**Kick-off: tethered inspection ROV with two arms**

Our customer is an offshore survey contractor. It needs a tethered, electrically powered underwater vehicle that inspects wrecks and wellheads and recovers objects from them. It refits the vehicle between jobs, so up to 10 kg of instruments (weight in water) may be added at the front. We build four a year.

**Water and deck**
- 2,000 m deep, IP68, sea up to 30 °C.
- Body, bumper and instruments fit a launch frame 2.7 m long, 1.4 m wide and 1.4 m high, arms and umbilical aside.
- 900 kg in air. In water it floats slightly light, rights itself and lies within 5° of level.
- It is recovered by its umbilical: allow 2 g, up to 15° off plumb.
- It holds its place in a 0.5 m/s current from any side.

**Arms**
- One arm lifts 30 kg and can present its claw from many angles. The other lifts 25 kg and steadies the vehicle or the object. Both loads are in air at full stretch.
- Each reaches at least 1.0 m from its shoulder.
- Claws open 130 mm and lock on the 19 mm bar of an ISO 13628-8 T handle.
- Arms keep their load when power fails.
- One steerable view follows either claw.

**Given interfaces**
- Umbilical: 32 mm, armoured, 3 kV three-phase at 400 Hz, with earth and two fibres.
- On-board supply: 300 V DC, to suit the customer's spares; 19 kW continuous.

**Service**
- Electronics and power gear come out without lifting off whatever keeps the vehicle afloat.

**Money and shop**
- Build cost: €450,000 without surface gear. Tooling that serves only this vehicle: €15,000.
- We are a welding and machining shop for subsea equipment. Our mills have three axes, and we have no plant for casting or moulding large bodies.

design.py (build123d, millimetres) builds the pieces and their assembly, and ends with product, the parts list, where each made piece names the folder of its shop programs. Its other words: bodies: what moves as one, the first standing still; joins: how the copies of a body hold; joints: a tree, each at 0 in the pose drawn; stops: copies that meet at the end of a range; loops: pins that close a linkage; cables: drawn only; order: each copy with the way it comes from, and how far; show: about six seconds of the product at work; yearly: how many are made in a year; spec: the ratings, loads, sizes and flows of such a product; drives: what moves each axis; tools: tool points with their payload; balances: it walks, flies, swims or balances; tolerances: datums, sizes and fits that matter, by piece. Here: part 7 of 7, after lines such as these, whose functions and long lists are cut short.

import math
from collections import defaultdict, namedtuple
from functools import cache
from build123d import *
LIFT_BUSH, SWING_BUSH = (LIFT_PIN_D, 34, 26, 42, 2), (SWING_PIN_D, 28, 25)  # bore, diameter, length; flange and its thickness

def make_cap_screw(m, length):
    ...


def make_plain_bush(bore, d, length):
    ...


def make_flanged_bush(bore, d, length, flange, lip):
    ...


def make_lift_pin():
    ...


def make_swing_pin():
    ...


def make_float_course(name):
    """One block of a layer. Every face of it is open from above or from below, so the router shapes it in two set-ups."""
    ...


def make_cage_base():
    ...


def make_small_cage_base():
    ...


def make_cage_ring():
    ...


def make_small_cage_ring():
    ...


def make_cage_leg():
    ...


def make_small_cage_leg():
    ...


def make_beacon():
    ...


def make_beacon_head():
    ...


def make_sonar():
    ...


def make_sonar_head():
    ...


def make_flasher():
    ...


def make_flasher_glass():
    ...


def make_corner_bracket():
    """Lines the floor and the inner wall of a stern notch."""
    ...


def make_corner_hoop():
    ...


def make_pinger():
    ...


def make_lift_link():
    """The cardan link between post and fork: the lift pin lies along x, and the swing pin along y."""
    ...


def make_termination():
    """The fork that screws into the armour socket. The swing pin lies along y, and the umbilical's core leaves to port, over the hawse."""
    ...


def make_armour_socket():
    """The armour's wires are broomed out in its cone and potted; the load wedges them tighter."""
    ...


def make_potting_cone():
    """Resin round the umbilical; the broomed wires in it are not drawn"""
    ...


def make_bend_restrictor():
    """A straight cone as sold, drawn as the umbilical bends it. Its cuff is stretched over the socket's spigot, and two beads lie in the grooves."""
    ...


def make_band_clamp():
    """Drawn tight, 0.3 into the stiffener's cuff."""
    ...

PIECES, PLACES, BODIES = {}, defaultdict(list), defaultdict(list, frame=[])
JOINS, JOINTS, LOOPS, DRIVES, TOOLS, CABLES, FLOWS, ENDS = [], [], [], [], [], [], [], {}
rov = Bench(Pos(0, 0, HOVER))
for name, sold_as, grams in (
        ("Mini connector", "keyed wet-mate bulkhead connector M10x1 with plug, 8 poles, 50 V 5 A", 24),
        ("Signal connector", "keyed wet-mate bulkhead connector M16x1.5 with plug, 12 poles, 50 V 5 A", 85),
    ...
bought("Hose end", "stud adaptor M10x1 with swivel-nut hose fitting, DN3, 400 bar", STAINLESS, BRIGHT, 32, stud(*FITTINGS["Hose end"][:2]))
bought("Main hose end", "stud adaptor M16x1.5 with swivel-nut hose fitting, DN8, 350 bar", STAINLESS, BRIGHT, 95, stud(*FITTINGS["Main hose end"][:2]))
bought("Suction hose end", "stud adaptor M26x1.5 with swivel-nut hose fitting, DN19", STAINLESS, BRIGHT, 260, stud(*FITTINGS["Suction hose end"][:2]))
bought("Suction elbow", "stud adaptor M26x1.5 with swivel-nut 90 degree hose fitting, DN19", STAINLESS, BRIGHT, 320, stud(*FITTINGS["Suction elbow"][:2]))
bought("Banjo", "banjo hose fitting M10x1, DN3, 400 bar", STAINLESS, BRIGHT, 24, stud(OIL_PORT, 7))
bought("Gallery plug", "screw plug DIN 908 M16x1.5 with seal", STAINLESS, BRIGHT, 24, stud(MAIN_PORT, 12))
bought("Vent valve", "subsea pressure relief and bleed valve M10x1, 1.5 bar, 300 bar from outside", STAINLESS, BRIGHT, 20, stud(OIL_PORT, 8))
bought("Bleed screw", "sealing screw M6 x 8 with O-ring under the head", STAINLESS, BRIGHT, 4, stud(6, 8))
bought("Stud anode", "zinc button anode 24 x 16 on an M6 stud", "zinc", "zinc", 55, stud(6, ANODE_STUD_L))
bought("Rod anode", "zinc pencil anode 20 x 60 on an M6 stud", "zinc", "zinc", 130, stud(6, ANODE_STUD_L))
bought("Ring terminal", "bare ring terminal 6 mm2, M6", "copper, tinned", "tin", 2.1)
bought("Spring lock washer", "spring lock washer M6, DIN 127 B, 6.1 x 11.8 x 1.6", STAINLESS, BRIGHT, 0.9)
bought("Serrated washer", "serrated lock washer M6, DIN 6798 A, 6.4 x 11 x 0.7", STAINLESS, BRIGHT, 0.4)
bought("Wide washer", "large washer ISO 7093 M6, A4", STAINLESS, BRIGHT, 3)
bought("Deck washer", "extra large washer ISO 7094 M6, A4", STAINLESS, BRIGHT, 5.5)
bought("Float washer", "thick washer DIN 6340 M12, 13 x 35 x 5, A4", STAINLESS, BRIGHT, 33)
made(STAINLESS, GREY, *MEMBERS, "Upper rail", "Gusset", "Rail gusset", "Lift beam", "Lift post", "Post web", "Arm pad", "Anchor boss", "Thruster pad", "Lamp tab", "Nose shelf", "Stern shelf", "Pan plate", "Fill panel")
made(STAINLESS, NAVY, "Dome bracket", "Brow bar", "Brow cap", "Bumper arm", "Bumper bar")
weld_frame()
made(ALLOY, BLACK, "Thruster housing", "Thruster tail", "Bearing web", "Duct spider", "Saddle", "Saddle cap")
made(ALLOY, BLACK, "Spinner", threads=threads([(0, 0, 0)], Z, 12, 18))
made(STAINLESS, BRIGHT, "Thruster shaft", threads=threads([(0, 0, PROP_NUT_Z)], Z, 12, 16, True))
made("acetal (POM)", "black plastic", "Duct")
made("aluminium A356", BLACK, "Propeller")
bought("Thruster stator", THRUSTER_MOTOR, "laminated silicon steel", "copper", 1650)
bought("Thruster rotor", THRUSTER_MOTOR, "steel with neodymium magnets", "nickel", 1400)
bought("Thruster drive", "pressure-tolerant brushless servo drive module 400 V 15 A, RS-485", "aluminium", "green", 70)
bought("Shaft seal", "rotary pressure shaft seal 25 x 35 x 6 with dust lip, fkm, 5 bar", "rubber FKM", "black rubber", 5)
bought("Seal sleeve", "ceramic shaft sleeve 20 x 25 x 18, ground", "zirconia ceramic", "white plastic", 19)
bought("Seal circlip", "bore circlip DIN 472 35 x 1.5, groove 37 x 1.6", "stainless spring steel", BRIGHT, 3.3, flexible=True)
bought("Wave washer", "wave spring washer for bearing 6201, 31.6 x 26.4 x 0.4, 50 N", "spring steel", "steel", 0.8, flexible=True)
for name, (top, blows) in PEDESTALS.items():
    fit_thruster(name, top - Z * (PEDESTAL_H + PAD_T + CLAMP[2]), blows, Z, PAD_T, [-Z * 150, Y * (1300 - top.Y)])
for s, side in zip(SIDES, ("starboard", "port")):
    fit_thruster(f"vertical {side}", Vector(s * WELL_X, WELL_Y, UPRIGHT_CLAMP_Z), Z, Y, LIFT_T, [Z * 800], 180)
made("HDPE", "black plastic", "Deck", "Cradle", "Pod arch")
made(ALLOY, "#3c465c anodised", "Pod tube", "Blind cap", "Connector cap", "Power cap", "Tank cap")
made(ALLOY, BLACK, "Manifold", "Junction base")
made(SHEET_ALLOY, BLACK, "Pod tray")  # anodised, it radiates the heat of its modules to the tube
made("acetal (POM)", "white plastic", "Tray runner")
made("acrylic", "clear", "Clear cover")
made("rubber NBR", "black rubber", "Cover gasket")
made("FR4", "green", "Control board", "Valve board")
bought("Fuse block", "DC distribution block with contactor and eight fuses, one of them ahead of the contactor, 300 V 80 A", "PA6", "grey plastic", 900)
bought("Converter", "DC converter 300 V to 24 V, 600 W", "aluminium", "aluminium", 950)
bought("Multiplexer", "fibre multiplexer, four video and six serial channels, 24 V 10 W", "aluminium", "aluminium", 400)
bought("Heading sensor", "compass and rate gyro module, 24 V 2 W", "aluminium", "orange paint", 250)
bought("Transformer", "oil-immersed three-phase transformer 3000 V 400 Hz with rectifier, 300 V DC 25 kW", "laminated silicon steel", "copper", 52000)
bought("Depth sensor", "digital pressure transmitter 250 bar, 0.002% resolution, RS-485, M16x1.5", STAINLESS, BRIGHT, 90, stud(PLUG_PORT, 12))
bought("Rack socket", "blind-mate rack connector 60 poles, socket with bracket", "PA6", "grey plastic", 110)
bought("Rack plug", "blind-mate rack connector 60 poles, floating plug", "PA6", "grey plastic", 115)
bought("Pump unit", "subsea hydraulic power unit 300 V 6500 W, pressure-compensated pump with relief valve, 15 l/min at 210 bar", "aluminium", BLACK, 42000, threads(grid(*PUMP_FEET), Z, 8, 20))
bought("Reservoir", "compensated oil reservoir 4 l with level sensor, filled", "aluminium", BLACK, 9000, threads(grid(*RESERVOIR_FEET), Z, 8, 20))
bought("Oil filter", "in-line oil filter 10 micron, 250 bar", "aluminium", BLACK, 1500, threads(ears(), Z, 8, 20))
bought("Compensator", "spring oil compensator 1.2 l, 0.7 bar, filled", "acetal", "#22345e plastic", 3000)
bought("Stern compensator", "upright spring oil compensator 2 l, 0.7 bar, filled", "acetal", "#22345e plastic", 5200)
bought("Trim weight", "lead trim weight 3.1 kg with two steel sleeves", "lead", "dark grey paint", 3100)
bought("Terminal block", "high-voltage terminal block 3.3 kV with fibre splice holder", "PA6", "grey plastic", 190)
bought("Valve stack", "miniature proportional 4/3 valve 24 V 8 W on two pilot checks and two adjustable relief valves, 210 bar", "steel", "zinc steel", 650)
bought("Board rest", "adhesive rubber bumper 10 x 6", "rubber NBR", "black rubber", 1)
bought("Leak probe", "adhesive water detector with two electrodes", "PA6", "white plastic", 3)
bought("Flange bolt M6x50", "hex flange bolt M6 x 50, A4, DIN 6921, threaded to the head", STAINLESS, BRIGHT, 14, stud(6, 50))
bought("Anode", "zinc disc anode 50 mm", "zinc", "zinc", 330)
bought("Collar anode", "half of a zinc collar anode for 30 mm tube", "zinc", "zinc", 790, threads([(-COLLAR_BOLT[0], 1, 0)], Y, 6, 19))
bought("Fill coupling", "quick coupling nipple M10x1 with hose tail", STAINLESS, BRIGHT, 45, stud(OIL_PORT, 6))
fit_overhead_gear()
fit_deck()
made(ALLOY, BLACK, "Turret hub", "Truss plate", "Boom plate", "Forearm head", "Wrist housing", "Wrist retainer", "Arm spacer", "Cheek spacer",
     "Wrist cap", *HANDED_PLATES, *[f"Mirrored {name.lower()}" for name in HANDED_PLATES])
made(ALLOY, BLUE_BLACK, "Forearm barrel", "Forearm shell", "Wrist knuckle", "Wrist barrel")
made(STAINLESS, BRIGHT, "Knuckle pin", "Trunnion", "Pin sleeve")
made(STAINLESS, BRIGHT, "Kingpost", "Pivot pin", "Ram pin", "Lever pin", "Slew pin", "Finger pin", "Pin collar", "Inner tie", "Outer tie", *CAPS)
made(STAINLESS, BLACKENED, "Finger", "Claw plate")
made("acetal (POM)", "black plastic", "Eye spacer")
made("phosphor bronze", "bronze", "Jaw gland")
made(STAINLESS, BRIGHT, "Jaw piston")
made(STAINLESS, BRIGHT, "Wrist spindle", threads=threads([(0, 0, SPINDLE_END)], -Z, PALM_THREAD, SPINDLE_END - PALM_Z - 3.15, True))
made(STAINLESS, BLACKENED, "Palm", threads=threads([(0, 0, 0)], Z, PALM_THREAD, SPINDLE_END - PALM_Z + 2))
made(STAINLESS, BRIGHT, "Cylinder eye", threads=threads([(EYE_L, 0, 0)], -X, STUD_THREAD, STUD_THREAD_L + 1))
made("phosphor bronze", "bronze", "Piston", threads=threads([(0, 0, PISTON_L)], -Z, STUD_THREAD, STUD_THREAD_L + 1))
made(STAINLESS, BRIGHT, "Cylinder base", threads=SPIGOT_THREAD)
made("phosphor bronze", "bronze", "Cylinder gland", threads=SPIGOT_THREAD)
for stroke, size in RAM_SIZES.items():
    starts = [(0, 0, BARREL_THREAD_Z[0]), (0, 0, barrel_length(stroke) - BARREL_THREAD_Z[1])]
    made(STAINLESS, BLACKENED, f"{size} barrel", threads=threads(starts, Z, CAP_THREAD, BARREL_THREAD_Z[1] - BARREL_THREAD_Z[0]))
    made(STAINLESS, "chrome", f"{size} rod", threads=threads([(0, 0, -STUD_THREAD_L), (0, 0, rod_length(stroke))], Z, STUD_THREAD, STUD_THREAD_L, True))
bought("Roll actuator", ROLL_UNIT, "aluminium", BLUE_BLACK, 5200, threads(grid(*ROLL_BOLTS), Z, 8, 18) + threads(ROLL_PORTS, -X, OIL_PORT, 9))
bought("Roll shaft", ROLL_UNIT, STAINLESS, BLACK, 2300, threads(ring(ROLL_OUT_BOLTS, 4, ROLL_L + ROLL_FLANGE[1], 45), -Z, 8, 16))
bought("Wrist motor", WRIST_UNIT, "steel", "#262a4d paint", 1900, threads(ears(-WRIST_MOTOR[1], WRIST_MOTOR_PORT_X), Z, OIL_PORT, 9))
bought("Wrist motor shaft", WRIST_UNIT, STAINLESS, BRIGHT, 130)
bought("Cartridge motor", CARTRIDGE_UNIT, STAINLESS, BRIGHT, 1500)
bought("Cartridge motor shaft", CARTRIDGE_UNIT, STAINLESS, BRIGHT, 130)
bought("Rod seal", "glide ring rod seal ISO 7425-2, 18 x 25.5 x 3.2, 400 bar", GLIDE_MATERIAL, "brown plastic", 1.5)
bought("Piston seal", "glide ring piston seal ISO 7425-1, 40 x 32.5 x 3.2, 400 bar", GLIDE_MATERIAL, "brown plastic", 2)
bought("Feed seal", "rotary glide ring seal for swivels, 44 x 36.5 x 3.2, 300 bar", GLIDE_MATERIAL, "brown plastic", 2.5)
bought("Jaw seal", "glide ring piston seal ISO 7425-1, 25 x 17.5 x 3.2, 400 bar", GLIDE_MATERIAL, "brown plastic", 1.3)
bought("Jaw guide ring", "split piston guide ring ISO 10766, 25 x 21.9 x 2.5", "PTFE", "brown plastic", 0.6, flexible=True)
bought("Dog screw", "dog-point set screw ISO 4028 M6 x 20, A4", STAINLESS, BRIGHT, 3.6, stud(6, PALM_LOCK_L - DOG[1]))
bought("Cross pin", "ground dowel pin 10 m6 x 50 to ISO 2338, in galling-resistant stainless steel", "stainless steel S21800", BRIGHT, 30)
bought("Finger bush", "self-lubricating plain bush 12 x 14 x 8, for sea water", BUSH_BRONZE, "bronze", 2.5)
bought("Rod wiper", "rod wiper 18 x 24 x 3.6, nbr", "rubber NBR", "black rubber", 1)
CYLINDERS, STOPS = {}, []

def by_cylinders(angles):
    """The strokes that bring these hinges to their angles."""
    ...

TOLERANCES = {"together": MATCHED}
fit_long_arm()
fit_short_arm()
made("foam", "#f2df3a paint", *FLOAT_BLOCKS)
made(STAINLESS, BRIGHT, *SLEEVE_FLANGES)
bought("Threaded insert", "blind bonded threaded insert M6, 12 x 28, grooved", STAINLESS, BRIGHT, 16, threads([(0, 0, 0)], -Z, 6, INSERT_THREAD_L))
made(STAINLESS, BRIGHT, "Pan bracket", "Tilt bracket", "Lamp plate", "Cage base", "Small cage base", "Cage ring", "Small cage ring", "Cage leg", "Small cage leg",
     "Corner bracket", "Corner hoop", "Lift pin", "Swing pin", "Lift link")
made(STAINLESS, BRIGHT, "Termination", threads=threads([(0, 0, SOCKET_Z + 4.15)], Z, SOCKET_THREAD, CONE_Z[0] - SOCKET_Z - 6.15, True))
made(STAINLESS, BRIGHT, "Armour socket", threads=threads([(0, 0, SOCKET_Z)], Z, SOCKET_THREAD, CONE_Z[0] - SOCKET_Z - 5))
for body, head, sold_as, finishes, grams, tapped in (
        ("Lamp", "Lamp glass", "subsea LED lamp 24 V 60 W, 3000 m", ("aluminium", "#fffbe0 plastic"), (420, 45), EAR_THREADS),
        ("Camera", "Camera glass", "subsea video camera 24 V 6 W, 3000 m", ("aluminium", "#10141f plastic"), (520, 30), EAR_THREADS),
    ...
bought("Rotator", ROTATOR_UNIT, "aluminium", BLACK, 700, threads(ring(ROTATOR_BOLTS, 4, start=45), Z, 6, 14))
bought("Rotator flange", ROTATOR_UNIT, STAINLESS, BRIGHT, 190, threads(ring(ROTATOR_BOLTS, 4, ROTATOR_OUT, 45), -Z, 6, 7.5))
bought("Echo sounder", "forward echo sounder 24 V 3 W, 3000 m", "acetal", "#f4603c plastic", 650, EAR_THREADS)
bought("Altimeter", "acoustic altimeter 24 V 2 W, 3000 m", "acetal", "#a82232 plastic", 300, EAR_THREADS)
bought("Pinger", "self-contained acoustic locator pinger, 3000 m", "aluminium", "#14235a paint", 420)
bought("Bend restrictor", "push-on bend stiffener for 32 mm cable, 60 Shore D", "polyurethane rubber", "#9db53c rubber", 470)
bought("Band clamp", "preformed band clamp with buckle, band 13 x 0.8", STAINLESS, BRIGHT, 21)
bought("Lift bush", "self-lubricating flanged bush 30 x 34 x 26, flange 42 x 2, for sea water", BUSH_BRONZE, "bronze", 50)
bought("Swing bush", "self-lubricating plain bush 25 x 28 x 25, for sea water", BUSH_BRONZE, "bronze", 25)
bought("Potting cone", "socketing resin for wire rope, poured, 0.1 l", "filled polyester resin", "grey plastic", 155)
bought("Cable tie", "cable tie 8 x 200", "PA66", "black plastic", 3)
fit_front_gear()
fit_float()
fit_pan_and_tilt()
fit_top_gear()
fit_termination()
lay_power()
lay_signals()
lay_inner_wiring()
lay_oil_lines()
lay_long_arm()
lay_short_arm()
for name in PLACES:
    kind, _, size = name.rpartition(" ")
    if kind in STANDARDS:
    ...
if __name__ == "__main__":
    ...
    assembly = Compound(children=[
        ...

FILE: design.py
        *[at * make_cage_base() for at in PLACES["Cage base"]],  # Cage base
        *[at * make_cage_leg() for at in PLACES["Cage leg"]],  # Cage leg
        *[at * make_cage_ring() for at in PLACES["Cage ring"]],  # Cage ring
        *[at * make_beacon() for at in PLACES["Beacon"]],  # Beacon
        *[at * make_beacon_head() for at in PLACES["Beacon head"]],  # Beacon head
        *[at * make_cap_screw(4, 8) for at in PLACES["Cap screw M4x8"]],  # Cap screw M4x8
        *[at * make_small_cage_base() for at in PLACES["Small cage base"]],  # Small cage base
        *[at * make_small_cage_leg() for at in PLACES["Small cage leg"]],  # Small cage leg
        *[at * make_small_cage_ring() for at in PLACES["Small cage ring"]],  # Small cage ring
        *[at * make_flasher() for at in PLACES["Flasher"]],  # Flasher
        *[at * make_flasher_glass() for at in PLACES["Flasher glass"]],  # Flasher glass
        *[at * make_sonar() for at in PLACES["Sonar"]],  # Sonar
        *[at * make_sonar_head() for at in PLACES["Sonar head"]],  # Sonar head
        *[at * make_corner_bracket() for at in PLACES["Corner bracket"]],  # Corner bracket
        *[at * make_corner_hoop() for at in PLACES["Corner hoop"]],  # Corner hoop
        *[at * make_pinger() for at in PLACES["Pinger"]],  # Pinger
        *[at * make_armour_socket() for at in PLACES["Armour socket"]],  # Armour socket
        *[at * make_bend_restrictor() for at in PLACES["Bend restrictor"]],  # Bend restrictor
        *[at * make_band_clamp() for at in PLACES["Band clamp"]],  # Band clamp
        *[at * make_potting_cone() for at in PLACES["Potting cone"]],  # Potting cone
        *[at * make_termination() for at in PLACES["Termination"]],  # Termination
        *[at * make_lift_link() for at in PLACES["Lift link"]],  # Lift link
        *[at * make_flanged_bush(*LIFT_BUSH) for at in PLACES["Lift bush"]],  # Lift bush
        *[at * make_plain_bush(*SWING_BUSH) for at in PLACES["Swing bush"]],  # Swing bush
        *[at * make_swing_pin() for at in PLACES["Swing pin"]],  # Swing pin
        *[at * make_lift_pin() for at in PLACES["Lift pin"]],  # Lift pin
        *[at * make_float_course("Float foot") for at in PLACES["Float foot"]],  # Float foot
        *[at * make_float_course("Float waist") for at in PLACES["Float waist"]],  # Float waist
        *[at * make_float_course("Float shoulder") for at in PLACES["Float shoulder"]],  # Float shoulder
        *[at * make_float_course("Float chin") for at in PLACES["Float chin"]],  # Float chin
        *[at * make_float_course("Float crown") for at in PLACES["Float crown"]],  # Float crown
        *[at * make_float_course("Mirrored float chin") for at in PLACES["Mirrored float chin"]],  # Mirrored float chin
        *[at * make_float_course("Float quarter") for at in PLACES["Float quarter"]],  # Float quarter
        *[at * make_float_course("Mirrored float quarter") for at in PLACES["Mirrored float quarter"]],  # Mirrored float quarter
    ])

THRUSTERS = [joint["name"] for joint in JOINTS if joint["name"].endswith("thruster")]
product = {
    "name": "Tethered inspection ROV with two arms",
    "yearly": 4,
    "pieces": PIECES,
    "bodies": BODIES,
    "joins": JOINS,  # every thread is also set with locking compound, and the bushes are sold oversize for their press
    "tolerances": TOLERANCES,
    "joints": JOINTS,
    "stops": STOPS,
    "loops": LOOPS,
    "drives": DRIVES,
    "tools": TOOLS,
    # Supply rails
    #   3 kV, 400 Hz, 5 A: surface unit > umbilical > "umbilical core" > junction box > "3 kV" > transformer tank. The cabin's key
    #     switch, emergency stop and earth-fault trip open the surface contactor, which cuts every drive.
    #   300 V DC, 83 A: rectifier in the tank > "300 V" (16 mm2) > contactor and fuses in the power pod. Thrusters and pump lie
    #     behind the contactor; the converter's fuse lies ahead of it, since the converter feeds its coil.
    #   24 V DC, 25 A: converter in the power pod > "24 V" (4 mm2) > control board. It has a fuse each for the two lamp circuits, the valves,
    #     pan and tilt, the contactor, the multiplexer and the depth and heading sensors, and a resettable one for each wet camera and sounder.
    #   5 V, 1 A: a regulator on each of the two boards.
    #   Earth: the umbilical's earth core > stud inside the junction base > "junction box earth" > frame > a wire of 6 mm2 to each pod, on
    #     the very cap that carries the transformer or the 300 V gear. Transformer, thrusters and pump also have an earth core in their leads.
    #   Fibres: umbilical > hybrid connector > splice in the junction box > "fibres", with an optical connector at each end > multiplexer.
    # Loads
    #   Thrusters, 6 x 300 V, 6.3 A, 13 A peak: a 15 A drive module in each tail, which also reads the Hall sensors; power and RS-485
    #     by "fore starboard" to "vertical port" (2.5 mm2). The controller keeps the sum of all drives under the rail's 83 A.
    #   Pump, 300 V, 22 A: its own drive; "pump" (6 mm2). Oil level: control board input; "level".
    #   Twelve valves, 24 V, 0.33 A a coil: 24 PWM outputs of the valve board, with a shunt for each valve's current; "valves". Their
    #     check valves hold the arms; there are no brakes or encoders, and the valves centre when the telemetry is lost.
    #   Pan and tilt, 24 V, 0.8 A, 2 A peak, with potentiometers: two bridges and two inputs of the control board; "pan", "tilt".
    #   Lamps, 4 x 24 V, 2.5 A: two dimmers of the control board; "clear", "low", "port lamp", "starboard lamp".
    #   Cameras, sonar, sounder, altimeter and beacon, 24 V, 2.5 A in all: multiplexer; "pilot camera", "mono", "zoom", "dome", "sonar",
    #     "orange", "altimeter", "beacon"; up the umbilical by "fibres".
    #   Contactor coil, thruster bus and the power pod's leak probe: control board; "bus". Depth (RS-485), heading and the other leak
    #     probe: wired to the control board in its pod.
    "cables": CABLES,
    "order": rov.steps,
    "balances": True,  # it swims
    "show": [
        {"move": {**{name: 1080 for name in THRUSTERS}, "pan": 70, "tilt": -35}, "light": True, "seconds": 1.5},
        {"move": {**by_cylinders({"short shoulder": -15, "short elbow": 100, "short slew": 8, "long shoulder": -45, "long elbow": 100, "long pitch": 35}), "short jaw": 11, "long jaw": 17, "pan": 0}, "seconds": 2},
        {"move": {**by_cylinders({"long slew": 12}), "short wrist": 90, "short jaw": -14, "long roll": 45, "long wrist": 180}, "seconds": 1.5},
        {"move": {**by_cylinders({"long pitch": -10}), "long jaw": -8, "tilt": 10}, "seconds": 1},
        {"move": {**{drive["joint"]: 0 for drive in DRIVES}, **{name: 2160 for name in THRUSTERS}}, "seconds": 2}],
    "spec": {"grams": 900000, "volts": 300, "watts": 19000, "ip": 68, "depth_m": 2000, "flows": FLOWS},
}
